Hand-over note, visit to the federal forest and fire service

The service sends water, radio batteries and medical packs to crews cut off on slopes, and scouts ahead of them. It wants a 13-inch long-range FPV quadcopter, supplied ready-wired without battery or handset. The tender is for 3,000 a year, with a ceiling of 600 dollars each.

**Flying**
- It carries 6 kg. Loaded, it needs thrust of at least 1.8 times its weight for three seconds, to catch a gust.
- It hovers for 6 minutes loaded and 20 minutes empty.
- Empty, it reaches 80 km/h, and picture and control hold over 8 km in line of sight.
- The pilot sets the camera's view by hand, anywhere from level to 35 degrees up.

**Size and mass**
- No more than 2.5 kg without battery.
- The turning propellers stay within an 850 mm square, the size of the truck's landing board.
- For the rucksack, nothing in the packed kit is longer than 360 mm.

**What it must fit**
- The service's own packs: eight-cell lithium-polymer, 29.6 V, 8 Ah, 1.14 kg, about 170 x 65 x 55 mm, with an XT90 plug.
- Its load cradle, which takes four M4 screws on a 65 mm square.
- Its 915 MHz handsets and 5.8 GHz analogue goggles. It holds licences for both bands.

**Use**
- Dry, dusty air up to 40 °C. Flying in rain isn't asked for.
- Crews are volunteers with a small tool roll. Damage at any one rotor must be put right in the field within ten minutes, without soldering.

The tender is scored on price once the limits are met, so every dollar under the ceiling helps us. Processes and suppliers are ours to choose.

**Design reasoning**

**Nine kilograms on four rotors**

At the mass limit the craft weighs 2.5 + 1.14 + 6 = 9.64 kg loaded, or 95 N. Times 1.8 that is 170 N, or 43 N a rotor. I size each rotor for 47.6 N. My estimate for the craft itself is 2.3 kg, of which 2.2 kg is pieces and the rest wire and the parts on the boards, so it flies at 9.44 kg and hovers on 23.2 N a rotor.

A 13-inch disc has 0.0856 m². Hovering loaded, the air passes each disc at √(23.2 / (2 × 1.225 × 0.0856)) = 10.5 m/s, which is 244 W of ideal power. At 60 % overall efficiency, four rotors take about 1,630 W, or 55 A at 29.6 V. Empty, I estimate 16 A.

The propeller has three blades and a pitch of 203 mm. At 8,700 rpm that advances 29 m/s, above the 22 m/s asked for. Full thrust then takes about 1.05 N m. A geared motor could be smaller, but its gears would run in dust, so the propeller sits straight on the motor. At 380 rpm/V the motor gives 9.55 / 380 = 0.025 N m an ampere: 0.75 N m steady at 30 A against the 0.5 N m of loaded hover, and 1.5 N m peak at 60 A.

Thrust pulls the shaft upward. A shim and an M3 screw under the lower bearing hold it, with 47.6 N of thrust and 16 N from the wave spring that preloads the bearings. That is 64 N on a 696 bearing, and 64 / 5 mm² = 13 MPa in the screw.

We need 12,000 motors a year, so we turn the base, bell, flux ring and shaft ourselves and buy wound stators, magnets and bearings.

**Long enough to clear the battery, short enough to pack**

The pack lies on top of the body and stands up through the plane of the propellers, so the discs must clear it. With discs just short of touching, a 467 mm motor diagonal, they would cut its corners. I take 600 mm. This leaves about 95 mm between discs, puts only the last 5 mm of the body's stubs under them, and sweeps 754 mm.

A one-piece frame of that size can't pack within 360 mm. Folding arms could, but a broken one would still be wired to the body. I choose four arms that plug in, each with its motor and foot, held by two bolts and one three-pole plug.

For the arm, a flat bar 20 mm wide would need to be 16.6 mm thick to match the stiffness of a 20 x 20 tube with 2 mm walls, and would have 331 mm² of section against 141. So it's the tube. At the outer bolt it carries 47.6 × 173.5 = 8,260 N mm, about 13 MPa with the bolt holes taken out.

**The body, and what the price does to it**

Two 3 mm plates stand 20 mm apart on standoffs, and the tubes slide in between. Each tube's root is milled to 19.9 mm high. Its bolts are 58 mm apart, so full thrust puts 47.6 × 231.5 / 58 = 190 N on the outer one. A bonded nylon insert under the bolts keeps the tube from being crushed.

Carbon laminate is the obvious sheet, far stronger and stiffer. The price score sends me to phenolic laminate for brackets and tubes. It also insulates, and doesn't screen the antennas. The two body plates would have too little margin in it. If both bend on their own, each takes 95 N at the outer bolt. The worst section is 43 mm further in, where an 8.2 mm hole leaves 27.8 mm of the upper plate: 95 × 43 / (27.8 × 3² / 6) = 98 MPa. That is close to what phenolic will carry, and a plate that breaks in a gust drops craft and load on whoever is below. So both are carbon laminate, from the same routing, with its fibres along the arms, where it carries over 300 MPa. It costs more, and it conducts: polyimide tape lines both plates wherever a wire or a joint lies over them, and heat-shrink covers the inlet's cups.

All flat pieces are drilled and routed, so inside corners have a radius, and tab slots get small drilled reliefs. At 18,000 walls a year, moulding in glass-filled nylon beats printing. The front and rear walls part at half their height and fit either side when turned over, so three moulds make all six walls. The walls also guide each tube to a stop at which its bolt holes line up.

At each arm's end a motor plate and a keel plate hold the tube between them, with tabs in two cheeks that cross bolts draw together. A soft TPU foot hangs between the cheeks. The tail mount is moulded nylon and carries the battery inlet, receiver and antenna socket.

The load cradle screws into four closed press nuts in the lower plate. Their heads bear on the plate from inside, and no screw can reach the wiring.

**Current and heat**

Full thrust draws about 4 × 45 = 180 A. An XT90 is rated at 45 A for hours and 90 A for a minute. The flight controller therefore holds the total to 90 A and passes 180 A for five seconds only.

The four-in-one speed controller lies on a thermal pad and an extruded aluminium heat sink, whose fins reach 10 mm through the lower plate into the airstream. The cradle hangs on 12 mm spacers to clear them. I estimate 2.2 K/W in flight: 14 W in loaded hover gives 31 K over the air, and 27 W at 30 A a motor gives 60 K.

Two 10 AWG leads run from the inlet to this board. Three 16 AWG wires go to each motor socket, and three more run along the outside of the arm. Camera, video transmitter and receiver have plugged signal leads, and the receiver's plug fits no 9 V socket.

The camera sits between two cheeks on friction washers. Its corners meet the lower plate at 6 degrees down and 40 up, and the upper plate is notched for the lens.

**Putting it together, and taking an arm off**

With both plates taped, the heat sink, boards and transmitter go onto the lower plate first. The rear walls and the tail with its soldered inlet follow, then the other walls, standoffs, camera and strap. The upper plate closes the body and carries no wire, so it lifts off once its screws and the arm bolts are out. Arms go in next, and propellers last, after the motors' order and direction are tested.

In the field, a damaged arm comes off with two bolts and a plug.

**Check against the brief**

- Payload 6 kg: missed until there are legs to land it on; its thrust, and the plates at full thrust, are to be tested.
- Thrust 1.8 times the loaded weight for three seconds: to be tested. The motors' rating gives 190 / 92.6 = 2.1 for five seconds, if the plates hold. At the mass limit in 40 °C air, the same speed gives 190 × (1.127 / 1.225) / 94.6 = 1.85, too close to rely on an estimate: if the test falls short, the rotors must turn faster than 8,700 rpm. At the 90 A limit I estimate 1.4 times.
- Hover: to be tested. With 80 % of 8 Ah used, 55 A gives 7 minutes and 16 A gives 24. If the legs bring the craft to its mass limit, loaded hover in 40 °C air, at 1.127 kg/m³, takes 55 × √((9.64 / 9.44)³ × 1.225 / 1.127) = 59 A, which gives 6.5 minutes.
- 80 km/h and 8 km: to be tested, the distance with the carbon plates fitted, as they can screen the antennas. The 2.5 W video transmitter is chosen for the distance.
- Camera from level to 35 degrees up: met, −6 to 40.
- Mass 2.5 kg: not shown yet. The estimate is 2.3 kg, carbon plates included, which leaves only 0.2 kg for the legs, the fuse and the sensor, whose masses have to be worked out; to be weighed with all of them.
- 850 mm square: met, 754.
- Longest packed piece 360 mm: met for body, arms, propellers and antenna. The body is about 325 with its antenna off, an arm 298 with its propeller off, a propeller 290 from tip to tip and the antenna 150. The legs must keep to the limit too.
- Pack, cradle, handset and goggles: met, with an XT90 inlet, M4 nuts on a 65 mm square, a 915 MHz receiver and 5.8 GHz analogue video; pairing with the handsets is to be tested. The service must also say whether its packs give the 180 A of full thrust, which is 22.5 C.
- Air at 40 °C: to be tested. I expect the board at 100 °C at 30 A a motor, and it cuts back from 110.
- Dust: to be tested. The motors are open, so their bearings are 696-2Z, with a shield on each side.
- Rotor repair in ten minutes without soldering: no soldering, met; the time is to be tested. It takes a spare arm or propeller, and both come in two hands: one of each hand must be added to the kit and its price.
- 600 dollars: not costed; pieces, wiring and assembly must be priced before we bid. Phenolic sheet and the shared wall moulds serve it; the carbon plates, fuse, sensor and legs don't.

Weak spots:
- Loaded hover at 55 A is above the inlet's rating for hours, though below its one-minute rating. A sensor on its pins must call the pilot down before they overheat; a test at 59 A in 40 °C air, with a five-second burst of 180 A, has to show that six minutes remain; if not, cooling air must be led over the inlet, as the pack's XT90 plug rules out a larger one. This guard is missed so far: the sensor's insulation from the pins, a socket for it on the flight controller and the temperature at which it calls have to be worked out.
- There is no main fuse, so that need is missed; pulling the battery plug is the only hard break. The positive lead needs a fuse for at least 33.6 V, to be chosen so that it breaks a short but passes 180 A for five seconds even when warm from 90 A in 40 °C air: one that opened in flight would drop the craft. Its place in the body has to be found too.
- The feet leave 28.5 mm under the lower plate, so a loaded craft must start from a stand, and it would land on its load and could tip, propellers turning. Removable legs must hold the load clear, and they add mass. Their height, stance and fixing have to be worked out from the size of the cradle and its load, which the service must give.

The fuse, the sensor and the legs aren't in the model below yet:
- Release waits for the fuse and the inlet's sensor.
- Loaded flights also wait for the legs.

design.py (build123d, millimetres) builds the pieces and their assembly, and ends with product, the parts list, where each made piece names the folder of its shop programs. Its other words: bodies: what moves as one, the first standing still; joins: how the copies of a body hold; joints: a tree, each at 0 in the pose drawn; holds_by: the pair that keeps a setting, or hand, or load; flexible: thin and springy; stops: copies that meet at the end of a range; cables: drawn only; order: each copy with the way it comes from, and how far; show: about six seconds of the product at work; carries: the load of its use; yearly: how many are made in a year; spec: the ratings, loads, sizes and flows of such a product; drives: what moves each axis; tools: tool points with their payload; balances: it walks, flies, swims or balances. Part 1 of 2:

FILE: design.py
"""13-inch long-range FPV quadcopter with plug-in square-tube arms. The nose points to -x."""
import math

from build123d import *


# ---- Airframe. Along an arm, u runs out from the body's centre and v toward the waist.
MOTOR_U = 600 / 2
ARMS = [(135, -1), (45, 1), (315, -1), (225, 1)]  # heading, and the side that faces the waist
ROTORS = ["front right", "rear right", "rear left", "front left"]
PLATE, BAY = 3, 20
TUBE_Z = 41.5
BAY_Z, UPPER_Z = TUBE_Z - BAY / 2, TUBE_Z + BAY / 2
LOWER_Z, DECK_Z = BAY_Z - PLATE, UPPER_Z + PLATE
M2_HOLE, M3_HOLE, M4_HOLE = 2.2, 3.2, 4.2
TAB_PLAY, RELIEF_D, RELIEF_IN = 0.2, 1.2, 0.3

# ---- Body plates
NOSE_X, NOSE_SWEEP, NOSE_HALF, NECK_X, FRONT_HALF = -149.5, 1.5, 21, (-107, -103), 24
TAIL_X, REAR_HALF = 139.5, 23
LENS_NOTCH_X, LENS_NOTCH_HALF = -132, 9
TAIL_NOTCH_HALF = (11.2, 15)
STUB_U, STUB_HALF = 140.5, 9
SHELF_U, SHELF_V = 89.5, 22.5
HAUNCH_U, HAUNCH_V, ARMPIT_X = 88, 19.5, 58.5
WAIST_X, STRAP_Y, STRAP_EAR = 14, 30, 2.6
ARM_BOLTS_U = (68.5, 126.5)
NOSE_POST, SPINE_POST, TAIL_POST = (-135.5, 16), (-98.2, 18.8), (134.2, 17.8)
ARM_POST_U, ARM_POST_V = 72.5, 15.5
PEG_U, PEG_V, PEG_D = 83.5, 15.2, 7.8
STACK_WINDOW = [(7.4, 3.5), (20, 3.5), (31.4, 10), (31.4, 15.3), (18, 15.3), (7.4, 9.7)]
CORNER_WINDOW = [(48.3, 11.5), (48.3, 18.2), (42.3, 24.3), (35.5, 24.3), (35.5, 18), (42, 11.5)]
TAIL_SLOTS, TAIL_SLOT_Y, TAIL_SLOT_W, TAIL_SLOT_SLANT = [(63.7, 79.8), (85.2, 107.2)], 11.5, 6, 4
MID_SLOT, MID_SLOT_W = (69.5, 101.7), 7.8
PAYLOAD_PATTERN, PAYLOAD_DROP = 65, 12  # a cradle hangs under the fins on four M4 screws and spacers
PRESS_NUT_HOLE, PRESS_NUT_HEAD, PRESS_NUT_THREAD = 5.5, (8, 4), 6
NOSE_VENTS_X, NOSE_VENT = (-84, -72, -60), (22, 6)

# ---- Walls of the bay and tail mount, injection moulded
DRAFT, WALL_DRAFT, SHUT_DRAFT = 0.6, 1, 4  # degrees; the last is for openings in which the mould shuts on itself
WALL, RIM, WEB, WALL_NOSE_X, CORNER_R, EDGE_R = 2.5, 1.8, 2.4, -131, 1.2, 0.6
GUIDE_IN, GUIDE_OUT, GUIDE_LEAD, PAD_OUT, PAD_U = 10.3, 12.3, 1, 14, (108, 133)
EYE_D, EYE_HOLE = 8.2, 5.4  # round the standoffs
FRONT_WEB, REAR_WEB = (77, 38), (84, 41)
WEB_HOLE_AT, WEB_HOLE, WEB_HOLE_TURN = (71.5, 31.7), (6.5, 3.5), -55
SOCKET_PLAY, WIRE_ROOM_V, PEG_H, PEG_CORE = 0.2, (12.5, 22.5), 2.6, 3.8
SEAT_CORE_AT, SEAT_CORE = (93, 13.8), (5.6, 3.2, 3.4)  # pockets that thin the corners beside a socket's seat
USB_NOTCH = (21, 12.5)  # the strap lies on a ledge at each side of it
STOP_V, STOP_PLAY = 6, 0.1  # the arm's depth stop
MOUNT_HALF, MOUNT_BACK, MOUNT_NECK, MOUNT_SHOULDER_X = 13.2, 148.5, 10.6, 137.5
LEDGE, PILLAR_CORE, LEAD_ARCH = 2.2, 4.4, (3.6, 5.5)
SMA_AT, SMA_RISE, SMA_D, SMA_HOLE = (143.5, 49.5), 40, 6.35, 6.8  # SMA bulkhead, 1/4-36
SMA_FLATS, SMA_KEY_H, SMA_KEY_PLAY, SMA_RIB = 8, 2, 0.3, 1.5  # two ribs key its hexagon
TRAY_H, TRAY_FLOOR, TRAY_RIM, TRAY_PLAY, TRAY_WINDOW_X, TRAY_WINDOW = 15, 2, 1.5, 1, 104, (9, 6)  # the receiver's tray
DIPOLE_X, DIPOLE_Z, DIPOLE_D, DIPOLE_SPAN = 161, 35, 3, 80
CLIP_HALF, CLIP_H, CLIP_BARB, CLIP_MOUTH, CLIP_SLIT, CHEEK_ROOT_H, BROW_H = 3.2, 7.5, 0.3, 4, 1.8, 10.5, 12.5

# ---- Arms and motor brackets. On a bracket, s runs out from the motor's axis and h up from the tube's centre.
TUBE, TUBE_L, TUBE_R, ROOT_U = 20, 294.3, 2, 57
TUBE_WALL = 2
ROOT_FIT, ROOT_PLAY, ROOT_LEAD = 85, 0.1, (2.5, 0.8)  # the root is milled to slide between the plates
INSERT_W, INSERT_L, INSERT_H, INSERT_WALL, INSERT_HOLE, INSERT_CAP = 15.7, 15, 15.7, 1.8, 3.6, 19
CHEEK_S, CHEEK_H, CHEEK_CORNER = 50.5, 17.5, 5.5
NOTCH_S, NOTCH_H = (22.5, 29), 5.5
KEEL_S, KEEL_H = (31.5, 12), -32.3
CROSS_BOLT_S, TAB_L, TAB_H = 39, 10, (TUBE + PLATE) / 2
CHEEK_WINDOW = [(-16.5, -12.8), (-7.3, -21.4), (7.3, -21.4), (16.5, -12.8)]
CHEEK_SLOTS = [[(3.6, -1.3), (9, -6.6), (21, -6.6), (24.4, -3.6), (24.4, -1.3)], [(-3.6, -6.6), (-8, -1.3), (-24.4, -1.3), (-24.4, -6.6)]]
FOOT_SCREW_S, FOOT_SCREW_H, FOOT_S, FOOT_TOP, FOOT_BAND = 8, -27.5, 13, -23, 3
SEAT_S, SEAT_ROOT, SEAT_TIP = 48, 24, (5, 24.5)
MOTOR_PCD, HEAD_HOLE, SHAFT_HOLE = 30, 8, 12  # 4 x M4 on a 30 circle
POST_D, POST_THREAD = 5, 8
CUP_D, CUP_H, CUP_MOUTH = 10, 2.3, 6.72  # seat of an ISO 10642 M3 head

# ---- Motor 4214, 380 rpm/V, measured up from its base
MOTOR_D, MOTOR_H = 49, 32.5
BASE_D, BASE_H, SPOKE_W, SPOKE_R, BASE_NECK = 44, 5, 9, 10, 20
STATOR_D, STATOR_H, STATOR_BORE, STATOR_Z, TEETH = 42, 14, 18, 9.5, 12
YOKE_D, TOOTH_W, SHOE, SHOE_ANGLE, COIL_R, COIL_W, COIL_END = 23, 3.4, 1.4, 24, (12.2, 19), (6.2, 9), 3.2
BEARING_BORE, BEARING_D, BEARING_W, BEARINGS_Z, SHOULDER_D = 6, 15, 5, (3, 19.5), 13  # 696 with C3 play
TOWER_H = BEARINGS_Z[1] + BEARING_W
STATOR_FLAT = 0.3  # clocks the stator, so that its leads leave between two spokes
RING_Z, RING_LINES_Z, RING_LINE = (5.5, 26), (7, 8.5), (0.5, 0.2)
RING_BORE = 45.4  # leaves 1.8 of iron behind the magnets
POLES, AIR_GAP, MAGNET_W, MAGNET_PLAY, COMB_H, GLUE = 14, 0.3, 7.5, 0.1, 2, 0.04
MAGNET_TOP = STATOR_Z + STATOR_H
BELL_SPIGOT_Z, BELL_ROOM_D, BELL_FLOOR, BELL_HUB_D, BELL_BROW = MAGNET_TOP - COMB_H, 42.8, 27.5, 20, (22.5, 30, 28.5)
VENTS, VENT_R, VENT_SPOKE, VENT_CORNER = 6, (10.8, 20.6), 4, 2
BELL_BORE, PRESS, COLLAR_D, BEARING_PRESS = 7, 0.03, 8.6, 0.014
JOURNAL_D = BEARING_BORE - 0.01  # slides through both bearings by hand
WAVE_D, WAVE_FREE, WAVE_GAP = (6.4, 8.2), 1.9, 0.9  # a wave spring under the collar preloads them with 10 to 18 N over all tolerances
WAVE_SOLID = 0.6  # closed, it stops a rotor that is pushed down before ring or bell meets the leads or coils
SHAFT_D, PROP_SEAT_D, THREAD_Z, SHAFT_TOP, END_THREAD = 6, 5.96, 44, 57.5, 7.5  # M6 propeller thread
SHIM_H, PROP_WASHER_D, PROP_WASHER_H = 1, 16, 1.6
LEAD_ANGLE, SLEEVE_R, SLEEVE_W, SLEEVE_H, SLEEVE_Z, SLEEVE_BAND = 135, (12.5, 30), 8.4, 3.6, 3, (2.5, 0.6)

# ---- Propeller 13 x 8, three blades
PROP_PITCH, BLADES, HUB_D, HUB_H, PROP_BORE = 203, 3, 22, 13, 6
HUB_RECESS, HUB_POCKET_R, HUB_POCKET_H = (12, 1), (5.4, 8.4), 9
BLADE_Z, LEAD_SHARE, CAMBER, TRAILING_EDGE = 6.5, 0.4, 0.035, 0.7
ROOT_TWIST = {7: 12, 14: 21, 22: 30, 33: 35, 47: 33}  # further out the pitch sets the twist
BLADE = [(7, 14, 5), (14, 16, 4.7), (22, 22, 4.2), (33, 30, 3.7), (47, 35, 3.4), (62, 34, 3.1), (80, 31, 2.7), (97, 28, 2.4),
         (113, 24.8, 2.1), (130, 21.2, 1.8), (146, 17.5, 1.5), (156, 15, 1.3), (162, 12.8, 1.2), (164.8, 9.5, 1.1)]  # radius, chord, thickness
PROP_TURN = (10, 50, 25, 75)

# ---- Camera and electrics
CAMERA_X, CAMERA_W, CAMERA_GAP, CAMERA_FRONT, CAMERA_BACK, CAMERA_COVER = -141, 19, 20, 5, 2.5, (9.5, 10.2)
CAM_CHEEK, CAM_WASHER, CAM_TABS_X, CAM_TAB_L, CAM_CHEEK_X = 2, 1, (-143.7, -126.7), 6, (-148.5, -121.5)
CAM_CHEEK_Y = CAMERA_GAP / 2 + CAM_WASHER + CAM_CHEEK / 2
TILT = (-6, 40)
LENS_THREAD, LENS_GRIP = 12, 3  # M12 x 0.5 lens mount
LOCK_RING_D, LOCK_RING_H, LOCK_RING_RIBS = 13.6, 2, 24
BOARD, STACK, GROMMET_HOLE, GROMMET_D, GROMMET_THIN, GROMMET_THICK = 1.6, 30.5, 4, 6, 1.8, 2.5  # M3 on a 30.5 square
ESC_SIZE, FC_SIZE, BOARD_R = (57, 56), (40.6, 40.6), 3
SINK_SIZE, SINK_BASE, SINK_PLAY, SINK_RECESS = (50, 47), 2, 0.4, (5.5, 27, 1.2)
FIN_H, FIN_ROOT, FIN_TIP, FIN_PITCH, FIN_BANKS = 13, 1.4, 1, 3.6, [(-21, 2), (0, 7), (21, 2)]  # each bank's y and count
ESC_Z = BAY_Z + SINK_BASE + GROMMET_THIN
FC_Z = ESC_Z + BOARD + 2 * GROMMET_THICK
PHASE_X, PHASE_Y, PHASE_HOLE, FET_Y = (3.2, 9.4, 22.4), 25.6, 2.8, 20
SHUNT_X, SHUNTS_Y = 16.4, (-9.9, -5.9)
BATTERY_PAD, BATTERY_HOLE, CAP_PAD, CAP_HOLE = (24, 9.4), 5, (26.6, 2.5), 1
ESC_PLUG_Y, FC_PLUG_Y, CAM_PLUG_Y, VTX_PLUG_Y = 0, -4.5, 6.5, -4.6  # JST SH sockets, of eight, three and four ways
RX_PLUG_Y = 5.2  # JST GH, so that the receiver's plug fits no 9 V socket
CAP_D, CAP_L, CAP_X, CAP_Z, CAP_WIRE = 12.5, 25, 33, 39.5, 0.8
CAPS = [(1, 0), (-1, 10.5), (-1, -10.5)]  # the way that each can points along x, and its y
VTX_X, VTX_SIZE, VTX_HOLES = 86, (37, 25, 6.5), 20  # M2 on a 20 square
RX_X, RX_SIZE = 80, (12, 12, 3)
INLET_X, INLET_FLANGE, INLET_BODY, INLET_SCREWS, INLET_PINS = 124, (14, 40.4, 2.5), (11, 23, 13), 32, 11  # XT90
INLET_PLAY, INLET_CUP, HEAT_INSERT = 0.3, (4, 5.4, 5), (4, 6)
SOCKET_U, SOCKET_V, SOCKET_TAIL, PLUG_NOSE, PLUG_L = (91, 111), 19.6, (8, 4.6, 10), 8.5, 20  # MT60
STRAP_W, STRAP_T, STRAP_FLAT = 25, 1.5, 50
STRAP_TAIL = [(-1, -64, 50.5, 5), (-5, -81, 48, 20), (-16, -99, 42, 38), (-33, -116, 31, 47), (-62, -141, 14, 49), (-95, -170, 3, 49)]  # x, y, z, heading
STRAP_HEAD = [(-1.5, 61, 51, 10), (-5, 72, 52, 18), (-9, 83, 53, 20)]

ROOT2 = math.sqrt(2)
ON_FLOOR = (Align.CENTER, Align.CENTER, Align.MIN)
HANGING = (Align.CENTER, Align.CENTER, Align.MAX)
BOTH = (1, -1)


# ---------------------------------------------------------------- plane geometry
def uv(u, v):
    """A point by the rear right arm."""
    return (u - v) / ROOT2, (u + v) / ROOT2


def mirrored(points, sx=1, sy=1):
    return [(sx * p[0], sy * p[1], *p[2:]) for p in points]


def both_sides(half):
    """The closed outline of which half lies at +y."""
    return half + mirrored(half, sy=-1)[::-1]


def four(points):
    return [p for sx in BOTH for sy in BOTH for p in mirrored(points, sx, sy)]


def rounded(points, radius=0):
    """The face of a polygon; a corner (x, y, r) has a radius of its own."""
    corners, anticlockwise = [], sum(a[0] * b[1] - a[1] * b[0] for a, b in zip(points, points[1:] + points[:1])) > 0
    points = points if anticlockwise else points[::-1]
    for before, at, after in zip(points[-1:] + points, points, points[1:] + points[:1]):
        p, r = Vector(at[:2]), at[2] if len(at) > 2 else radius
        a, b = (Vector(before[:2]) - p).normalized(), (Vector(after[:2]) - p).normalized()
        half = math.radians(a.get_angle(b)) / 2
        leg = r / math.tan(half)
        corners.append([p + a * leg, p + (a + b).normalized() * (r / math.sin(half) - r), p + b * leg] if leg > 1e-6 else [p])
    edges = []
    for this, following in zip(corners, corners[1:] + corners[:1]):
        if len(this) == 3:
            edges.append(Edge.make_three_point_arc(*this))
        if (following[0] - this[-1]).length > 1e-6:
            edges.append(Edge.make_line(this[-1], following[0]))
    face = Face(Wire(edges))
    return face if face.normal_at().Z > 0 else -face


def beside(path, distance):
    """The mitred line that runs this far to the left of a path."""
    ways = [(Vector(b[:2]) - Vector(a[:2])).normalized() for a, b in zip(path, path[1:])]
    line = []
    for p, a, b in zip(path, ways[:1] + ways, ways + ways[-1:]):
        shift = Vector(-a.Y - b.Y, a.X + b.X) * (distance / (1 + a.dot(b)))
        line.append((p[0] + shift.X, p[1] + shift.Y))
    return line


def oblong(x, y, length, width):
    return [(x + a * length / 2, y + b * width / 2) for a, b in ((-1, -1), (1, -1), (1, 1), (-1, 1))]


def turned(profile):
    """The half section (radius, z) of a round piece, ready to revolve."""
    return Plane.XZ * rounded(profile)


def tab_slots(centres, length, width):
    """Slots for tabs, and the drilled reliefs in their corners."""
    length, width = length + TAB_PLAY, width + TAB_PLAY
    return ([oblong(*c, length, width) for c in centres],
            [p for c in centres for p in oblong(*c, length - 2 * RELIEF_IN, width - 2 * RELIEF_IN)])


def tabbed_edge(centres, length, y, height):
    """Tabs on an edge that runs toward +x, and the reliefs at their roots."""
    edge = [p for x in centres for p in ((x - length / 2, y, 0), (x - length / 2, y + height, 0.4), (x + length / 2, y + height, 0.4), (x + length / 2, y, 0))]
    return edge, [(x + s * (length / 2 + RELIEF_IN), t * (y + RELIEF_IN)) for x in centres for s in BOTH for t in BOTH]


def inside_corners(part, z, wall_h):
    """The edges along which a floor at this height meets a wall taller than wall_h."""
    floors = [f for f in part.faces().filter_by(Plane.XY) if abs(f.center().Z - z) < 1e-6]
    walls = [e for f in part.faces() if f.bounding_box().size.Z > wall_h for e in f.edges()]
    return [e for f in floors for e in f.edges() if e in walls]


# ---------------------------------------------------------------- routed plates: the body's of carbon laminate, the others of phenolic
def routed(thickness, outline, windows, holes):
    """A flat piece from its layout: outline, windows, and holes by diameter."""
    with BuildPart() as plate:
        with BuildSketch():
            add(outline)
            add(windows, mode=Mode.SUBTRACT)
            for d, places in holes.items():
                with Locations(*places):
                    Circle(d / 2, mode=Mode.SUBTRACT)
        extrude(amount=thickness)
    return plate.part


WAIST = (WAIST_X, WAIST_X + SHELF_V * ROOT2)
SHELF = [uv(SHELF_U, SHELF_V), uv(SHELF_U + SHELF_V - STUB_HALF, STUB_HALF)]
HAUNCH = [uv(HAUNCH_U, -STUB_HALF), uv(HAUNCH_U - HAUNCH_V + STUB_HALF, -HAUNCH_V), (ARMPIT_X, ARMPIT_X - HAUNCH_V * ROOT2)]
STUB = [*SHELF, (*uv(STUB_U, STUB_HALF), 4), (*uv(STUB_U, -STUB_HALF), 4), *HAUNCH]
NECK = [(NECK_X[0], NOSE_HALF), (NECK_X[1], FRONT_HALF), (-ARMPIT_X, FRONT_HALF)]
POSTS = [*both_sides([NOSE_POST, SPINE_POST, TAIL_POST]), *four([uv(ARM_POST_U, s * ARM_POST_V) for s in BOTH])]
ARM_BOLTS = four([uv(u, 0) for u in ARM_BOLTS_U])
STACK_HOLES = oblong(0, 0, STACK, STACK)
PAYLOAD_HOLES = oblong(0, 0, PAYLOAD_PATTERN, PAYLOAD_PATTERN)
VTX_SCREWS = oblong(VTX_X, 0, VTX_HOLES, VTX_HOLES)
INLET_HOLES = both_sides([(INLET_X, INLET_SCREWS / 2)])
INLET_BAY_X = [INLET_X - s * (INLET_FLANGE[0] / 2 + INLET_PLAY) for s in BOTH]
CAM_SLOTS, CAM_RELIEFS = tab_slots(both_sides([(x, CAM_CHEEK_Y) for x in CAM_TABS_X]), CAM_TAB_L, CAM_CHEEK)


def body_outline(nose, waist, tail):
    half = [*nose, (NOSE_X, LENS_NOTCH_HALF), (NOSE_X + NOSE_SWEEP, NOSE_HALF), *NECK, *mirrored(STUB, -1)[::-1], *mirrored(waist, -1), *waist[::-1], *STUB,
            (ARMPIT_X, REAR_HALF), (TAIL_X, REAR_HALF), *tail]
    return rounded(both_sides(half), 2.5)


def long_slot(x0, x1, y, width):
    return rounded(oblong((x0 + x1) / 2, y, x1 - x0, width), width / 2 - 0.2)


def tail_slot(inner_x, outer_x, side):
    """Round at one end; at the other its outer corner is cut off."""
    near, far, slant = TAIL_SLOT_Y - TAIL_SLOT_W / 2, TAIL_SLOT_Y + TAIL_SLOT_W / 2, math.copysign(TAIL_SLOT_SLANT, outer_x - inner_x)
    corners = [(inner_x, near), (outer_x, near, 1.5), (outer_x, far - TAIL_SLOT_SLANT + 0.3, 1.5), (outer_x - slant, far), (inner_x, far)]
    return rounded(mirrored(corners, sy=side), 2.4)


def inlet_section(play=0):
    x, y = INLET_BODY[0] + 2 * play, INLET_BODY[1] + 2 * play
    return rounded(oblong(0, 0, x, y), 3 + play)


def upper_plate_layout():
    """The lid. It drops over the inlet's flange and carries no wire, so it lifts off with its screws and the arm bolts out."""
    ear_x, ear_y, ear_r = WAIST_X + STRAP_EAR, STRAP_Y + STRAP_EAR, STRAP_EAR / 2 - 0.1
    inlet_y = INLET_FLANGE[1] / 2 + INLET_PLAY
    outline = body_outline([(LENS_NOTCH_X, LENS_NOTCH_HALF, 3.5)],
                           [WAIST, (WAIST_X, ear_y, 0.6), (ear_x, ear_y, ear_r), (ear_x, STRAP_Y, ear_r)],
                           [(TAIL_X, TAIL_NOTCH_HALF[1], 1), (INLET_BAY_X[1], TAIL_NOTCH_HALF[0], 0.6), *[(x, inlet_y, 2.3) for x in INLET_BAY_X[::-1]]])
    half = MID_SLOT_W / 2
    windows = [rounded(mirrored(w, sx, sy), 2.4) for w in (STACK_WINDOW, CORNER_WINDOW) for sx in BOTH for sy in BOTH]
    windows += [tail_slot(*x, s) for x in (TAIL_SLOTS[0][::-1], TAIL_SLOTS[1]) for s in BOTH]
    windows += [rounded([(MID_SLOT[0], 0), (MID_SLOT[0] + half, -half), (MID_SLOT[1] - half, -half), (MID_SLOT[1], 0), (MID_SLOT[1] - half, half), (MID_SLOT[0] + half, half)], 2)]
    windows += [rounded(s) for s in CAM_SLOTS]
    return PLATE, outline, windows, {RELIEF_D: CAM_RELIEFS, M3_HOLE: POSTS + ARM_BOLTS, PEG_D + 0.4: four([uv(PEG_U, PEG_V)])}


def lower_plate_layout():
    windows = [rounded(oblong(0, y, SINK_SIZE[0] + 2, (count - 1) * FIN_PITCH + FIN_ROOT + 2 * SINK_PLAY), 1) for y, count in FIN_BANKS]  # for the fins
    windows += [rounded(oblong(x, 0, *NOSE_VENT[::-1]), 2.8) for x in NOSE_VENTS_X]
    windows += [rounded(s) for s in CAM_SLOTS]
    return PLATE, body_outline([], [WAIST], []), windows, {RELIEF_D: CAM_RELIEFS, M2_HOLE: VTX_SCREWS, M3_HOLE: POSTS + ARM_BOLTS + STACK_HOLES, PRESS_NUT_HOLE: PAYLOAD_HOLES}


def camera_cheek_layout():
    edge, reliefs = tabbed_edge(CAM_TABS_X, CAM_TAB_L, BAY / 2, PLATE)
    outline = rounded(both_sides([(CAM_CHEEK_X[0], BAY / 2), *edge, (CAM_CHEEK_X[1], BAY / 2)]), 0.6)
    window = rounded(oblong(CAM_TABS_X[1] - 2, 0, 8, 11), 2.5)
    return CAM_CHEEK, outline, [window], {RELIEF_D: reliefs, M2_HOLE: [(CAMERA_X, 0)]}


def bracket_cheek_layout():
    s, h, c = CHEEK_S, CHEEK_H, CHEEK_CORNER
    half = [(KEEL_S[1], KEEL_H), (KEEL_S[0], -h), (s - c, -h), (s, c - h), (s, h - c), (s - c, h), (NOTCH_S[1], h), (NOTCH_S[0], NOTCH_H)]
    slots, reliefs = tab_slots(four([(CROSS_BOLT_S, TAB_H)]), TAB_L, PLATE)
    windows = [rounded(CHEEK_WINDOW, 1.2), *[rounded(w, 1.2) for w in CHEEK_SLOTS], *map(rounded, slots)]
    screws = [(k * x, y) for x, y in ((CROSS_BOLT_S, 0), (FOOT_SCREW_S, FOOT_SCREW_H)) for k in BOTH]
    return PLATE, rounded(half + mirrored(half, -1)[::-1], 2), windows, {RELIEF_D: reliefs, M3_HOLE: screws}


MOTOR_SCREWS = [(MOTOR_PCD / 2, 0), (0, MOTOR_PCD / 2), (-MOTOR_PCD / 2, 0), (0, -MOTOR_PCD / 2)]


def bracket_plate_outline(lobe):
    edge, reliefs = tabbed_edge((-CROSS_BOLT_S, CROSS_BOLT_S), TAB_L, TUBE / 2, PLATE)
    return rounded(both_sides([(-SEAT_S, TUBE / 2, 1.5), *edge[:4], *lobe, *edge[4:], (SEAT_S, TUBE / 2, 1.5)])), reliefs


def motor_plate_layout():
    lobe = [(SEAT_TIP[0], SEAT_TIP[1], 5), (SEAT_ROOT, TUBE / 2 + PLATE, 1.5), (SEAT_ROOT, TUBE / 2, 1.2)]
    outline, reliefs = bracket_plate_outline(mirrored(lobe, -1)[::-1] + lobe)
    return PLATE, outline, [], {RELIEF_D: reliefs, M4_HOLE: MOTOR_SCREWS, SHAFT_HOLE: [(0, 0)]}


def keel_plate_layout():
    outline, reliefs = bracket_plate_outline([])
    return PLATE, outline, [long_slot(-SEAT_ROOT, SEAT_ROOT, 0, 10)], {RELIEF_D: reliefs}  # a way for the motor screws in the tube


def make_upper_plate():
    return routed(*upper_plate_layout())


def make_lower_plate():
    return routed(*lower_plate_layout())


def make_camera_cheek():
    return routed(*camera_cheek_layout())


def make_bracket_cheek():
    return routed(*bracket_cheek_layout())


def make_motor_plate():
    return routed(*motor_plate_layout())


def make_keel_plate():
    return routed(*keel_plate_layout())


# ---------------------------------------------------------------- arm
def tube_holes():
    """Each hole: its u, the way into its face, its diameter, and whether it passes both walls."""
    down, up, across = (0, 0, -1), (0, 0, 1), (0, 1, 0)
    holes = [(u, down, M3_HOLE, True) for u in ARM_BOLTS_U]
    holes += [(u, across, M3_HOLE, True) for u in (ARM_BOLTS_U[1], MOTOR_U - CROSS_BOLT_S, MOTOR_U + CROSS_BOLT_S)]  # glue port, cross bolts
    return holes + [(MOTOR_U + s * MOTOR_PCD / 2, way, d, False) for s in BOTH for way, d in ((down, M4_HOLE), (up, HEAD_HOLE))]  # motor screws


ROOT_HALF = (TUBE - ROOT_PLAY) / 2
ROOT_FACE = [(0, ROOT_HALF - ROOT_LEAD[1]), (ROOT_LEAD[0], ROOT_HALF), (ROOT_FIT, ROOT_HALF)]


def make_arm_tube():
    with BuildPart() as tube:
        with BuildSketch(Plane.YZ):
            RectangleRounded(TUBE, TUBE, TUBE_R)
            Rectangle(TUBE - 2 * TUBE_WALL, TUBE - 2 * TUBE_WALL, mode=Mode.SUBTRACT)
        extrude(amount=TUBE_L)
        with BuildSketch(Plane.XZ):
            add([rounded(mirrored([*ROOT_FACE, (ROOT_FIT, TUBE), (0, TUBE)], sy=s)) for s in BOTH])
        extrude(amount=TUBE, both=True, mode=Mode.SUBTRACT)
        for u, way, d, through in tube_holes():
            with BuildSketch(Plane(Vector(u - ROOT_U, 0, 0) - Vector(way) * TUBE / 2, z_dir=way)):
                Circle(d / 2)
            extrude(amount=TUBE if through else TUBE / 2, mode=Mode.SUBTRACT)
    return tube.part


def tube_insert(bolts):
    """Bonded into a tube's end, from which x runs in. Its cap stops on that end, so a box lies under each bolt and the tube isn't crushed."""
    x, y, cove = INSERT_L / 2 - INSERT_WALL, INSERT_W / 2 - INSERT_WALL, INSERT_WALL / 2
    places, ends = [(at, 0) for at in bolts], (bolts[0] + x + cove, bolts[1] - x - cove)
    with BuildSketch() as box:
        RectangleRounded(INSERT_L, INSERT_W, cove + INSERT_WALL)
        Rectangle(2 * x, 2 * y, mode=Mode.SUBTRACT)
        Rectangle(INSERT_WALL, 2 * y)
        Circle(INSERT_HOLE / 2 + INSERT_WALL)
        fillet([v for v in vertices() if abs(v.X) <= x + 0.01 and 1 < abs(v.Y) <= y + 0.01], cove)
    with BuildPart() as insert:
        with BuildSketch():
            add(rounded(oblong(-cove, 0, INSERT_WALL, INSERT_CAP), 0.5))
            Rectangle(bolts[0] - x, INSERT_WALL, align=(Align.MIN, Align.CENTER))
            with Locations(*places):
                add(box.sketch)
                Circle(INSERT_HOLE / 2, mode=Mode.SUBTRACT)
            fillet([v for v in vertices() if v.X < bolts[0] - x - 1 and abs(v.Y) < INSERT_WALL], cove)
        extrude(amount=INSERT_H, taper=DRAFT)
        with BuildSketch():  # the strip that ties the boxes together, along one wall of the tube
            add(rounded(both_sides([(end, y - 2 * cove) for end in ends])))
        extrude(amount=INSERT_WALL)
        fillet(inside_corners(insert.part, INSERT_WALL, 2 * INSERT_WALL), cove)
    return insert.part


TIP_U = ROOT_U + TUBE_L


def make_root_insert():
    return tube_insert([u - ROOT_U for u in ARM_BOLTS_U])


def make_tip_insert():
    return tube_insert([TIP_U - MOTOR_U - s * CROSS_BOLT_S for s in BOTH])


def make_foot():
    """A soft V between the cheeks; x is s and y is h."""
    tip_r = 3
    tip = -TUBE_Z - tip_r * (ROOT2 - 1)
    window_top = FOOT_SCREW_H - POST_D / 2 - 1.8
    window_tip = tip + FOOT_BAND * ROOT2
    with BuildPart() as foot:
        with BuildSketch():
            add(rounded([(0, tip), (FOOT_S, tip + FOOT_S), (FOOT_S, FOOT_TOP), (-FOOT_S, FOOT_TOP), (-FOOT_S, tip + FOOT_S)], tip_r))
            add(rounded([(0, window_tip), (window_top - window_tip, window_top), (window_tip - window_top, window_top)], 0.8), mode=Mode.SUBTRACT)
            with Locations((0, FOOT_SCREW_H)):
                RectangleRounded(6, 4.4, 1.2, mode=Mode.SUBTRACT)
                with GridLocations(2 * FOOT_SCREW_S, 0, 2, 1):
                    Circle(POST_D / 2, mode=Mode.SUBTRACT)
        extrude(amount=TUBE, taper=DRAFT)
    return foot.part


CUP_SECTION = [(M3_HOLE / 2, 0), (CUP_D / 2, 0), (CUP_D / 2, 1), (CUP_D / 2 - 1.1, CUP_H), (CUP_MOUTH / 2, CUP_H), (M3_HOLE / 2, CUP_H - (CUP_MOUTH - M3_HOLE) / 2)]


def make_cup_washer():
    with BuildPart() as washer:
        revolve(turned(CUP_SECTION), Axis.Z)
    return washer.part


# ---------------------------------------------------------------- walls of the bay; z = 0 at half their height, where the moulds part
def lean(height, draft=WALL_DRAFT):
    return height * math.tan(math.radians(draft))


def wall_faces(path):
    """Outside and inside of the wall under a plate's edge; the outside lies to the left of the path. Both follow each bend about one centre."""
    lefts = [(b[0] - a[0]) * (c[1] - b[1]) > (b[1] - a[1]) * (c[0] - b[0]) for a, b, c in zip(path, path[1:], path[2:])]
    outside, inside = beside(path, RIM), beside(path, RIM - WALL)
    return [[line[0], *[(*p, CORNER_R + WALL * (left == round_on_left)) for p, left in zip(line[1:], lefts)], line[-1]]
            for line, round_on_left in ((outside, False), (inside, True))]


def guide_mouth(side, pad_out=PAD_OUT):
    """The end of a guide pad, with its lead-in for the tube."""
    return [uv(PAD_U[1] - 2 * GUIDE_LEAD, side * GUIDE_IN), uv(PAD_U[1], side * (GUIDE_IN + GUIDE_LEAD)), (*uv(PAD_U[1], side * pad_out), 1)]


STOP_U = ROOT_U - INSERT_WALL - STOP_PLAY


def spine_wall(spine, web, sx, post, lug):
    """Runs along the spine and round a haunch, and guides the tube to a stop, at which its bolt holes are in line. Turned over, it fits the other side."""
    outside, inside = wall_faces([*HAUNCH, *spine])
    on_guide = lambda x: (x, x - GUIDE_OUT * ROOT2, CORNER_R)
    armpit, stop_back = inside[3], STOP_U - WALL
    outline = [(*uv(STOP_U, -GUIDE_IN), 1), *guide_mouth(-1), uv(PAD_U[0], -PAD_OUT), (*uv(PAD_U[0] - 1, -GUIDE_OUT), CORNER_R), on_guide(outside[0][0]), *outside[1:],
               *inside[:2:-1], (*uv(stop_back, -GUIDE_OUT), WALL), uv(stop_back, -STOP_V), uv(STOP_U, -STOP_V)]
    ribs_u, haunch_v = [ARM_POST_U + s * EYE_D / 2 for s in BOTH], WALL - RIM - HAUNCH_V
    cells = [[uv(ribs_u[0], -GUIDE_OUT), on_guide(inside[0][0]), uv(ribs_u[0], ribs_u[0] - inside[0][0] * ROOT2)],
             [uv(ribs_u[1], -GUIDE_OUT), uv(ribs_u[1], haunch_v), inside[2], (armpit[0], armpit[1] + WALL), uv(STOP_U - 1, -GUIDE_OUT)]]
    haunch_x = HAUNCH[1][0] + 1
    gusset = [(ARMPIT_X + 1, spine[0][1] + 1), (web[0], spine[0][1] + 1), (haunch_x, web[1] + 4), (haunch_x, HAUNCH[1][1] - 0.4), (ARMPIT_X + 1, HAUNCH[2][1] - 0.4)]
    with BuildPart() as wall:
        with BuildSketch():
            add(rounded(outline, EDGE_R))
            add([rounded(cell, CORNER_R) for cell in cells], mode=Mode.SUBTRACT)
            with Locations(uv(ARM_POST_U, -ARM_POST_V)):
                Circle(EYE_HOLE / 2, mode=Mode.SUBTRACT)
        extrude(amount=BAY / 2)
        draft(faces().filter_by(Plane.XY, reverse=True), Plane.XY, WALL_DRAFT)
        with BuildSketch():
            add([rounded(gusset), Pos(post) * rounded(lug)])
        extrude(amount=WEB / 2)
        fillet(inside_corners(wall.part, WEB / 2, WEB), 1)
        with BuildSketch():
            with Locations(post):
                Circle(EYE_HOLE / 2)
            if sx > 0:
                with Locations(WEB_HOLE_AT):
                    SlotOverall(*WEB_HOLE, rotation=WEB_HOLE_TURN)
        extrude(amount=WEB, mode=Mode.SUBTRACT)
        mirror(about=Plane.XY)
        if sx < 0:
            mirror(about=Plane.YZ, mode=Mode.REPLACE)
    return wall.part


def make_front_wall():
    spine = mirrored([(WALL_NOSE_X, NOSE_HALF - RIM), (WALL_NOSE_X + WALL, NOSE_HALF - RIM), *NECK], -1)[::-1]
    r, reach = EYE_D / 2, FRONT_HALF - SPINE_POST[1] + 0.5
    return spine_wall(spine, FRONT_WEB, -1, mirrored([SPINE_POST], -1)[0], [(-r, -r, r), (r, -r, r), (r, reach), (-r, reach)])


def make_rear_wall():
    r, x, y = EYE_D / 2, TAIL_X - TAIL_POST[0] + 0.5, REAR_HALF - TAIL_POST[1] + 0.5
    spine = [(ARMPIT_X, REAR_HALF), (TAIL_X, REAR_HALF), (TAIL_X, MOUNT_HALF + 0.3)]
    return spine_wall(spine, REAR_WEB, 1, TAIL_POST, [(-r, -r - 0.5, r), (x, 1 - r), (x, y, 2), (-r, y)])


def plug_section(inset=0):
    """An MT60's rounded triangle, seen along the arm: x is v from the plug's axis, y is up."""
    flat = 5.3 - inset
    return rounded([(-flat, -flat * math.sqrt(3)), (2 * flat, 0), (-flat, flat * math.sqrt(3))], 4 - inset)


HOLDER_U, CEILING = ARM_POST_U - EYE_D / 2 - 1, BAY / 2 - WALL


def wire_room():
    """Open below, under the holder's roof: the standoff stands in it, and the socket's wires pass that into the bay."""
    (near, far), back = WIRE_ROOM_V, SOCKET_U[0] - WALL
    plan = lambda more: rounded([uv(HOLDER_U - WALL - more, near - more), uv(back + more, near - more), uv(back + more, far + more), uv(HOLDER_U - WALL - more, far + more)], 2 + more)
    with BuildPart() as room:
        extrude(plan(0), CEILING, taper=SHUT_DRAFT)
        fillet(edges().group_by(Axis.Z)[-1], 1)
        extrude(Pos(0, 0, -BAY / 2) * plan(lean(BAY / 2)), BAY / 2, taper=WALL_DRAFT)
        with Locations((*uv(PEG_U, PEG_V), CEILING - 1)):
            Cone(PEG_CORE / 2, PEG_CORE / 2 - 0.1, PEG_H + 1.5, align=ON_FLOOR)
        fillet(edges().group_by(Axis.Z)[-1], 1)
    return room.part


def socket_seat():
    """Takes an MT60's housing up to a shoulder."""
    shoulder, depth = Plane((*uv(SOCKET_U[0], SOCKET_V), 0), x_dir=(-1, 1, 0), z_dir=(1, 1, 0)), SHELF_V - GUIDE_IN
    play = SOCKET_PLAY + lean(depth, DRAFT)
    with BuildPart() as seat:
        extrude(shoulder.offset(depth) * plug_section(-play), -depth, taper=DRAFT)
        with BuildSketch(shoulder):
            RectangleRounded(SOCKET_TAIL[1] + 2 * play, SOCKET_TAIL[2] + 2 * play, 1.6)
        extrude(amount=-SOCKET_TAIL[0] - SOCKET_PLAY, taper=DRAFT)
    return seat.part


def seat_cores():
    with BuildPart() as cores:
        with BuildSketch(Plane.XY.offset(BAY / 2)):
            with Locations(uv(*SEAT_CORE_AT)):
                SlotOverall(*SEAT_CORE[:2], rotation=45)
        extrude(amount=-SEAT_CORE[2], taper=WALL_DRAFT)
        fillet(edges().group_by(Axis.Z)[0], 1)
        mirror(about=Plane.XY)
    return cores.part


def usb_notch():
    with BuildPart() as notch:
        with BuildSketch(Plane.XY.offset(BAY / 2)):
            with Locations((0, WAIST[1] + RIM - WALL / 2)):
                Rectangle(USB_NOTCH[0], 5 * WALL)
        extrude(amount=-USB_NOTCH[1], taper=SHUT_DRAFT)
        fillet(edges().group_by(Axis.Z)[0].filter_by(Axis.Y), 2.5)
    return notch.part


def make_waist_wall():
    """Closes one side of the waist, holds two motor sockets and guides two tubes."""
    edge, corner = SHELF_V + RIM, SHELF_U + RIM * (ROOT2 - 1)
    pad_u = corner + edge - PAD_OUT
    outside, inside = wall_faces([(0, WAIST[1]), WAIST, SHELF[0]])
    half = [inside[1], (*uv(HOLDER_U, edge - WALL), CORNER_R), (*uv(HOLDER_U, GUIDE_IN), 1), *guide_mouth(1, PAD_OUT - lean(PAD_U[1] - pad_u, DRAFT)),
            (*uv(pad_u, PAD_OUT), CORNER_R), (*uv(corner, edge), 2), outside[1]]
    with BuildPart() as wall:
        extrude(rounded(half + mirrored(half, -1)[::-1], EDGE_R), BAY / 2, taper=WALL_DRAFT, both=True)
        split(bisect_by=Plane.YZ)
        with Locations((*uv(PEG_U, PEG_V), BAY / 2)):
            Cone(PEG_D / 2, PEG_D / 2 - 0.1, PEG_H, align=ON_FLOOR)
        add(wire_room(), mode=Mode.SUBTRACT)
        with Locations((*uv(ARM_POST_U, ARM_POST_V), BAY / 2)):
            Cylinder(EYE_HOLE / 2, BAY, align=HANGING, mode=Mode.SUBTRACT)
        add([socket_seat(), seat_cores()], mode=Mode.SUBTRACT)
        mirror(about=Plane.YZ)
        with BuildSketch(Plane.XZ.offset(-WAIST[1])):
            with Locations((0, BAY / 2)):
                RectangleRounded(STRAP_W + 2, 2 * STRAP_T, 0.9)
        extrude(amount=2 * WALL, both=True, mode=Mode.SUBTRACT)
        add(usb_notch(), mode=Mode.SUBTRACT)
    return wall.part


# ---------------------------------------------------------------- tail mount; z = 0 on the lower plate, where its mould parts
SMA_WAY = (math.cos(math.radians(SMA_RISE)), 0, math.sin(math.radians(SMA_RISE)))
SLOPE = Plane((SMA_AT[0], 0, SMA_AT[1] - BAY_Z), x_dir=(0, 1, 0), z_dir=SMA_WAY)
MOUNT_TOP, EARS_Z, TRAY_Z, SHELF_H = BAY + PLATE, BAY - WALL, TRAY_H - TRAY_FLOOR, DIPOLE_Z - BAY_Z - DIPOLE_D / 2
HOOD_X, LEDGE_X = INLET_X + INLET_FLANGE[0] / 2, INLET_X - INLET_FLANGE[0] / 2 - LEDGE
TRAY_X, CLIP_END = RX_X - RX_SIZE[0] / 2 - TRAY_RIM, DIPOLE_X + CLIP_HALF


def hood_plan(front, back, inset=0):
    """Narrows toward the inlet, as the upper plate's notch does."""
    return rounded(both_sides([(front, MOUNT_NECK - inset), (HOOD_X + 2, MOUNT_NECK - inset), (MOUNT_SHOULDER_X + inset / 2, MOUNT_HALF - inset), (back, MOUNT_HALF - inset)]), 1)


def mount_arches():
    """The clear room under the ears and the inlet's frame, and under the tray."""
    with BuildPart() as arches:
        for (x0, x1), half, height in (((LEDGE_X - 1, TAIL_X - 0.5), REAR_HALF + WALL, EARS_Z), ((TRAY_X - 1, INLET_X), MOUNT_NECK, TRAY_Z)):
            foot = 2 * lean(height, SHUT_DRAFT)
            extrude(rounded(oblong((x0 + x1) / 2, 0, x1 - x0 + foot, 2 * half + foot)), height, taper=SHUT_DRAFT)
        fillet(edges().group_by(Axis.Z)[-1].sort_by(Axis.X)[0], 1)
    return arches.part


def mount_rooms():
    """All that is open from below: the hood with the SMA socket's ribs, the lead's arch, the pillars' cores and the clips' barbs."""
    r, z, rib_y = DIPOLE_D / 2, DIPOLE_Z - BAY_Z, (SMA_FLATS + SMA_KEY_PLAY + SMA_RIB) / 2
    with BuildPart() as ribs:
        for y in (rib_y, -rib_y):
            extrude(Pos(0, 0, MOUNT_TOP) * rounded(oblong(SMA_AT[0], y, 2 * MOUNT_HALF, SMA_RIB)), -BAY, taper=DRAFT)
        split(bisect_by=SLOPE.offset(-WALL - SMA_KEY_H))
    with BuildPart() as barb:
        seat = [(r + lean(z, SHUT_DRAFT) + 0.05, 0), (r + 0.05, z + 0.2), (r - CLIP_BARB, z + 1)]
        extrude(Plane.XZ * rounded(seat + mirrored(seat, -1)[::-1]), 2 * WALL, both=True)
        extrude(rounded(oblong(0, 0, 4 * DIPOLE_D, WALL + 3)), CLIP_H, taper=SHUT_DRAFT, mode=Mode.INTERSECT)
    with BuildPart() as rooms:
        extrude(hood_plan(HOOD_X, MOUNT_BACK - WALL, WALL - 0.3), MOUNT_TOP - WALL, taper=DRAFT)
        split(bisect_by=SLOPE.offset(-WALL), keep=Keep.BOTTOM)
        fillet([e for f in faces() if f.normal_at().Z > 0.5 for e in f.edges()], 0.9)
        add(ribs.part, mode=Mode.SUBTRACT)
        extrude(rounded(oblong(MOUNT_BACK - WALL / 2, 0, 2 * WALL, LEAD_ARCH[0]), 1), LEAD_ARCH[1], taper=SHUT_DRAFT)
        with Locations(*INLET_HOLES):
            Cone(PILLAR_CORE / 2, PILLAR_CORE / 2 - lean(TRAY_Z), TRAY_Z, align=ON_FLOOR)
        fillet(edges(Select.LAST).group_by(Axis.Z)[-1], 1)
        with Locations(*both_sides([(DIPOLE_X, MOUNT_HALF - WALL / 2)])):
            add(barb.part)
    return rooms.part


def insert_holes():
    with BuildPart() as holes:
        with Locations(*[(*at, MOUNT_TOP) for at in INLET_HOLES]):
            Cylinder(HEAT_INSERT[0] / 2, HEAT_INSERT[1] + 1.5, align=HANGING)
        fillet(edges().group_by(Axis.Z)[0], 1)
    return holes.part


def make_tail_mount():
    """Carries the battery inlet on two pillars, the receiver on a tray, the video antenna's socket on its slope,
    and the receiver's dipole in two clips, where its soft sleeve gives. Two ears lie round the tail standoffs, under the upper plate."""
    z, throat, slit_x = DIPOLE_Z - BAY_Z, DIPOLE_D / 2 - CLIP_BARB, DIPOLE_X - CLIP_HALF
    on_slope = lambda height: (SMA_AT[0] - lean(height + BAY_Z - SMA_AT[1], SMA_RISE), height)
    jaw = [(CLIP_HALF - 0.1, CLIP_H, 0.4), (CLIP_MOUTH / 2, CLIP_H, 0.4), (throat, z + 1.6), (throat, z + 1)]
    side = [(slit_x - CLIP_SLIT, CLIP_H, EDGE_R), (slit_x - CLIP_SLIT + 0.1, SHELF_H + 1, 0.7), (slit_x, SHELF_H + 1, 0.7),
            *[(DIPOLE_X + x, *rest) for x, *rest in mirrored(jaw, -1) + jaw[::-1]], (CLIP_END, 0),
            (INLET_X, 0), (INLET_X, MOUNT_TOP), on_slope(MOUNT_TOP), on_slope(BROW_H), (MOUNT_BACK, CHEEK_ROOT_H, EDGE_R)]
    tray_w = RX_SIZE[1] + 2 * TRAY_PLAY
    ear_x, ear_y = (v + EYE_D / 2 for v in TAIL_POST)
    with BuildPart() as well:  # between the clips' cheeks
        with BuildSketch(Plane.XY.offset(BAY)):
            with Locations((MOUNT_BACK - lean(BAY - SHELF_H), 0)):
                RectangleRounded(2 * MOUNT_HALF, 2 * (MOUNT_HALF - WALL + lean(BAY)), 1.5, align=(Align.MIN, Align.CENTER))
        extrude(amount=SHELF_H - BAY, taper=WALL_DRAFT)
        fillet(edges().group_by(Axis.Z)[0], 1)
    with BuildPart() as trough:
        extrude(Pos(0, 0, BAY) * rounded(both_sides([(TRAY_X - WALL, tray_w / 2), (LEDGE_X - WALL, tray_w / 2)]), 1.5), TRAY_H - BAY, taper=WALL_DRAFT)
        fillet(edges().group_by(Axis.Z)[0], 0.8)
    with BuildPart() as mount:
        extrude(hood_plan(HOOD_X - 2, CLIP_END + WALL), MOUNT_TOP, taper=DRAFT)
        extrude(Plane.XZ.offset(-BAY) * rounded(side), 2 * BAY, mode=Mode.INTERSECT)
        add(well.part, mode=Mode.SUBTRACT)
        extrude(Pos(0, 0, TRAY_Z) * rounded(both_sides([(TRAY_X, tray_w / 2 + TRAY_RIM), (LEDGE_X + 1.5, tray_w / 2 + TRAY_RIM)]), EDGE_R), BAY - TRAY_Z, taper=WALL_DRAFT)
        add(trough.part, mode=Mode.SUBTRACT)
        extrude(Pos(0, 0, TRAY_Z) * rounded(oblong(TRAY_WINDOW_X, 0, *TRAY_WINDOW), 2), TRAY_FLOOR, mode=Mode.SUBTRACT)
        add(mount_arches(), mode=Mode.SUBTRACT)
        with BuildSketch(Plane.XY.offset(EARS_Z)):  # under the ears the draft runs the other way
            add(hood_plan(HOOD_X + 1, TAIL_X + WALL, 0.3))
            with Locations(*INLET_HOLES):
                Circle(EYE_D / 2)
        extrude(amount=-EARS_Z, taper=DRAFT)
        extrude(Pos(0, 0, EARS_Z) * rounded(both_sides([(LEDGE_X, ear_y), (ear_x, ear_y)]), EYE_D / 2), WALL, taper=WALL_DRAFT)
        with Locations(*[(*at, BAY) for at in INLET_HOLES]):  # the inlet's flange lies on these bosses
            Cylinder(EYE_D / 2 - 0.4, PLATE, align=ON_FLOOR)
        roots = [e for e in edges().filter_by(GeomType.CIRCLE) if e.is_closed and EARS_Z - 0.1 < e.arc_center.Z < BAY + 0.1]
        fillet(roots, 0.9)
        add(mount_rooms(), mode=Mode.SUBTRACT)
        extrude(Pos(INLET_X, 0, MOUNT_TOP) * inlet_section(INLET_PLAY), EARS_Z - 1 - MOUNT_TOP, taper=DRAFT, mode=Mode.SUBTRACT)
        add(insert_holes(), mode=Mode.SUBTRACT)
        with Locations(*[(*at, EARS_Z) for at in both_sides([TAIL_POST])]):
            Cylinder(EYE_HOLE / 2, WALL, align=ON_FLOOR, mode=Mode.SUBTRACT)
        with BuildSketch(SLOPE):
            Circle(SMA_HOLE / 2)
        extrude(amount=-WALL, mode=Mode.SUBTRACT)
    return mount.part


# ---------------------------------------------------------------- motor; z = 0 under its base
TOWER_D, SPIGOT_D, SEAT_D = STATOR_BORE - GLUE, RING_BORE - GLUE, BEARING_D - BEARING_PRESS
BASE_OUTSIDE = [(BASE_D / 2, 0), (BASE_D / 2, BASE_H - 1.5), (BASE_D / 2 - 3, BASE_H), (BASE_NECK / 2, BASE_H), (BASE_NECK / 2, STATOR_Z),
                (TOWER_D / 2, STATOR_Z), (TOWER_D / 2, TOWER_H - 0.4), (TOWER_D / 2 - 0.4, TOWER_H)]
BASE_INSIDE = [(SEAT_D / 2 + 0.3, TOWER_H), (SEAT_D / 2, TOWER_H - 0.3), (SEAT_D / 2, BEARINGS_Z[1]), (SHOULDER_D / 2, BEARINGS_Z[1]),
               (SHOULDER_D / 2, BEARINGS_Z[0] + BEARING_W), (SEAT_D / 2, BEARINGS_Z[0] + BEARING_W), (SEAT_D / 2, 0.5), (SEAT_D / 2 + 0.5, 0)]


def make_motor_base():
    with BuildPart() as base:
        revolve(turned(BASE_OUTSIDE + BASE_INSIDE), Axis.Z)
        with BuildSketch():
            with PolarLocations(0, 4):
                add(rounded([(SPOKE_W / 2, SPOKE_W / 2, SPOKE_R), (BASE_D, SPOKE_W / 2), (SPOKE_W / 2, BASE_D)]))
            with Locations(*MOTOR_SCREWS):
                Circle(4 / 2)
        extrude(amount=BASE_H, mode=Mode.SUBTRACT)
        with Locations(Rot(0, 0, LEAD_ANGLE) * Pos(TOWER_D / 2 - STATOR_FLAT, 0, STATOR_Z)):
            Box(1, TOWER_D, TOWER_H, align=(Align.MIN, Align.CENTER, Align.MIN), mode=Mode.SUBTRACT)
    return base.part

BELL_OUTSIDE = [(SPIGOT_D / 2 - 0.3, BELL_SPIGOT_Z), (SPIGOT_D / 2, BELL_SPIGOT_Z + 0.3), (SPIGOT_D / 2, RING_Z[1]), (MOTOR_D / 2, RING_Z[1]),
                (MOTOR_D / 2, BELL_BROW[2]), BELL_BROW[:2], (BELL_HUB_D / 2, MOTOR_H - 0.6), (BELL_HUB_D / 2 - 0.6, MOTOR_H)]
BELL_INSIDE = [(BELL_BORE / 2, MOTOR_H), (BELL_BORE / 2, BELL_FLOOR + 0.3), (BELL_BORE / 2 + 0.3, BELL_FLOOR), (BELL_ROOM_D / 2, BELL_FLOOR), (BELL_ROOM_D / 2, BELL_SPIGOT_Z)]


def bell_vent():
    """One window between two spokes, about +x."""
    apex = VENT_SPOKE / 2 / math.sin(math.pi / VENTS)
    half = MOTOR_D * math.tan(math.pi / VENTS)
    with BuildSketch() as vent:
        Circle(VENT_R[1])
        Circle(VENT_R[0], mode=Mode.SUBTRACT)
        Polygon((apex, 0), (apex + MOTOR_D, -half), (apex + MOTOR_D, half), align=None, mode=Mode.INTERSECT)
        fillet(vertices(), VENT_CORNER)
    return vent.sketch


def make_bell():
    """Its spigot is a comb, which spaces the magnets and sets their height."""
    vent = bell_vent()
    with BuildPart() as bell:
        revolve(turned(BELL_OUTSIDE + BELL_INSIDE), Axis.Z)
        with BuildSketch(Plane.XY.offset(BELL_FLOOR)):
            with PolarLocations(0, VENTS):
                add(vent)
        extrude(amount=MOTOR_H - BELL_FLOOR, mode=Mode.SUBTRACT)
        with BuildSketch(Plane.XY.offset(BELL_SPIGOT_Z)):
            with PolarLocations(SPIGOT_D / 2, POLES):
                Rectangle(SPIGOT_D - BELL_ROOM_D + 1, MAGNET_W + MAGNET_PLAY)
        extrude(amount=COMB_H, mode=Mode.SUBTRACT)
    return bell.part


def make_flux_ring():
    with BuildPart() as ring:
        with BuildSketch(Plane.XY.offset(RING_Z[0])):
            Circle(MOTOR_D / 2)
            Circle(RING_BORE / 2, mode=Mode.SUBTRACT)
        extrude(amount=RING_Z[1] - RING_Z[0])
        chamfer(edges().filter_by(GeomType.CIRCLE).group_by(Axis.Z)[-1], 0.3)
        width, depth = RING_LINE
        for z in RING_LINES_Z:
            revolve(turned(oblong(MOTOR_D / 2, z, 2 * depth, width)), Axis.Z, mode=Mode.SUBTRACT)
    return ring.part


COLLAR_Z = TOWER_H + WAVE_GAP
SHAFT_FOOT = [(JOURNAL_D / 2 - 0.4, BEARINGS_Z[0]), (JOURNAL_D / 2, BEARINGS_Z[0] + 0.4), (JOURNAL_D / 2, COLLAR_Z), (COLLAR_D / 2, COLLAR_Z), (COLLAR_D / 2, BELL_FLOOR)]
SHAFT_HEAD = [((BELL_BORE + PRESS) / 2, BELL_FLOOR), ((BELL_BORE + PRESS) / 2, MOTOR_H - 0.7), (BELL_BORE / 2 - 0.2, MOTOR_H - 0.2), (PROP_SEAT_D / 2, MOTOR_H - 0.2),
              (PROP_SEAT_D / 2, THREAD_Z), (SHAFT_D / 2, THREAD_Z), (SHAFT_D / 2, SHAFT_TOP - 0.7), (SHAFT_D / 2 - 0.7, SHAFT_TOP)]
END_DRILL = END_THREAD + 2


def make_shaft():
    foot = BEARINGS_Z[0]
    with BuildPart() as shaft:
        revolve(turned([(0, foot), *SHAFT_FOOT, *SHAFT_HEAD, (0, SHAFT_TOP)]), Axis.Z)
        tapped = [(0, foot), (1.5, foot), (1.5, foot + END_THREAD), (1.25, foot + END_THREAD), (1.25, foot + END_DRILL), (0, foot + END_DRILL + 0.45)]
        revolve(turned(tapped), Axis.Z, mode=Mode.SUBTRACT)
    return shaft.part


def ring(bore, outside, height):
    with BuildPart() as part:
        with BuildSketch():
            Circle(outside / 2)
            Circle(bore / 2, mode=Mode.SUBTRACT)
        extrude(amount=height)
    return part.part


def make_wave_spring():
    return ring(*WAVE_D, WAVE_GAP)


def make_shim():
    return ring(M3_HOLE, COLLAR_D, SHIM_H)


# The washer lies spigot down: the spigot bears on the floor of the hub's recess.
WASHER_BORE, WASHER_SPIGOT_D, WASHER_TOP = SHAFT_D + 0.2, HUB_RECESS[0] - 0.4, PROP_WASHER_H + HUB_RECESS[1]
PROP_WASHER_SECTION = [(WASHER_BORE / 2, 0), (PROP_WASHER_D / 2, 0), (PROP_WASHER_D / 2, PROP_WASHER_H), (WASHER_SPIGOT_D / 2, PROP_WASHER_H),
                       (WASHER_SPIGOT_D / 2, WASHER_TOP - 0.3), (WASHER_SPIGOT_D / 2 - 0.3, WASHER_TOP), (WASHER_BORE / 2, WASHER_TOP)]


def make_prop_washer():
    with BuildPart() as washer:
        revolve(turned(PROP_WASHER_SECTION), Axis.Z)
    return washer.part


def arc_piece(r0, r1, z0, z1, angle):
    """A sector of a ring, about +x."""
    return Solid.revolve(turned([(r0, z0), (r1, z0), (r1, z1), (r0, z1)]), angle, Axis.Z).rotate(Axis.Z, -angle / 2)


def make_stator_core():
    with BuildPart() as core:
        with BuildSketch(Plane.XY.offset(STATOR_Z)):
            Circle(YOKE_D / 2)
            with PolarLocations(0, TEETH):
                Rectangle(STATOR_D / 2 - SHOE / 2, TOOTH_W, align=(Align.MIN, Align.CENTER))
            Circle(STATOR_BORE / 2, mode=Mode.SUBTRACT)
            with Locations((STATOR_BORE / 2 - STATOR_FLAT, 0)):
                Rectangle(1, STATOR_BORE / 2, align=(Align.MIN, Align.CENTER))
        extrude(amount=STATOR_H)
        with PolarLocations(0, TEETH):
            add(arc_piece(STATOR_D / 2 - SHOE, STATOR_D / 2, STATOR_Z, STATOR_Z + STATOR_H, SHOE_ANGLE))
    return core.part


LINK_Z = STATOR_Z - COIL_END  # clear of the motor screws' tips


def make_winding():
    middle = STATOR_Z + STATOR_H / 2
    with BuildPart() as coil:
        for r, width, end in zip(COIL_R, COIL_W, (COIL_END - 0.6, COIL_END)):
            with BuildSketch(Plane.YZ.offset(r)):
                with Locations((0, middle)):
                    RectangleRounded(width, STATOR_H + 2 * end, width / 2 - 0.6)
        loft()
        with Locations((0, 0, middle)):
            Box(STATOR_D, TOOTH_W, STATOR_H, mode=Mode.SUBTRACT)
    with BuildPart() as winding:
        revolve(turned(oblong(COIL_R[0] + 1.4, LINK_Z + 1, 2, 2)), Axis.Z)  # the links from coil to coil
        with PolarLocations(0, TEETH):
            add(coil.part)
    return winding.part


def make_lead_sleeve():
    with BuildPart() as sleeve:
        with BuildSketch(Plane.YZ.offset(SLEEVE_R[0])):
            with Locations((0, SLEEVE_Z)):
                SlotOverall(SLEEVE_W, SLEEVE_H)
        extrude(amount=SLEEVE_R[1] - SLEEVE_R[0])
        with BuildSketch(Plane.YZ.offset(SLEEVE_R[1] - 0.5)):
            with Locations((0, SLEEVE_Z)):
                SlotOverall(SLEEVE_W + 2 * SLEEVE_BAND[1], SLEEVE_H + 2 * SLEEVE_BAND[1])
        extrude(amount=-SLEEVE_BAND[0])
        with Locations((SLEEVE_R[0] + 1.3, 0, LINK_Z)):
            Box(2, 4, 2, align=HANGING)
    return sleeve.part


def make_magnet():
    with BuildPart() as magnet:
        with BuildSketch(Plane.XY.offset(STATOR_Z)):
            Circle((RING_BORE - GLUE) / 2)
            Circle(STATOR_D / 2 + AIR_GAP, mode=Mode.SUBTRACT)
            Rectangle(RING_BORE, MAGNET_W, align=(Align.MIN, Align.CENTER), mode=Mode.INTERSECT)
        extrude(amount=STATOR_H)
    return magnet.part
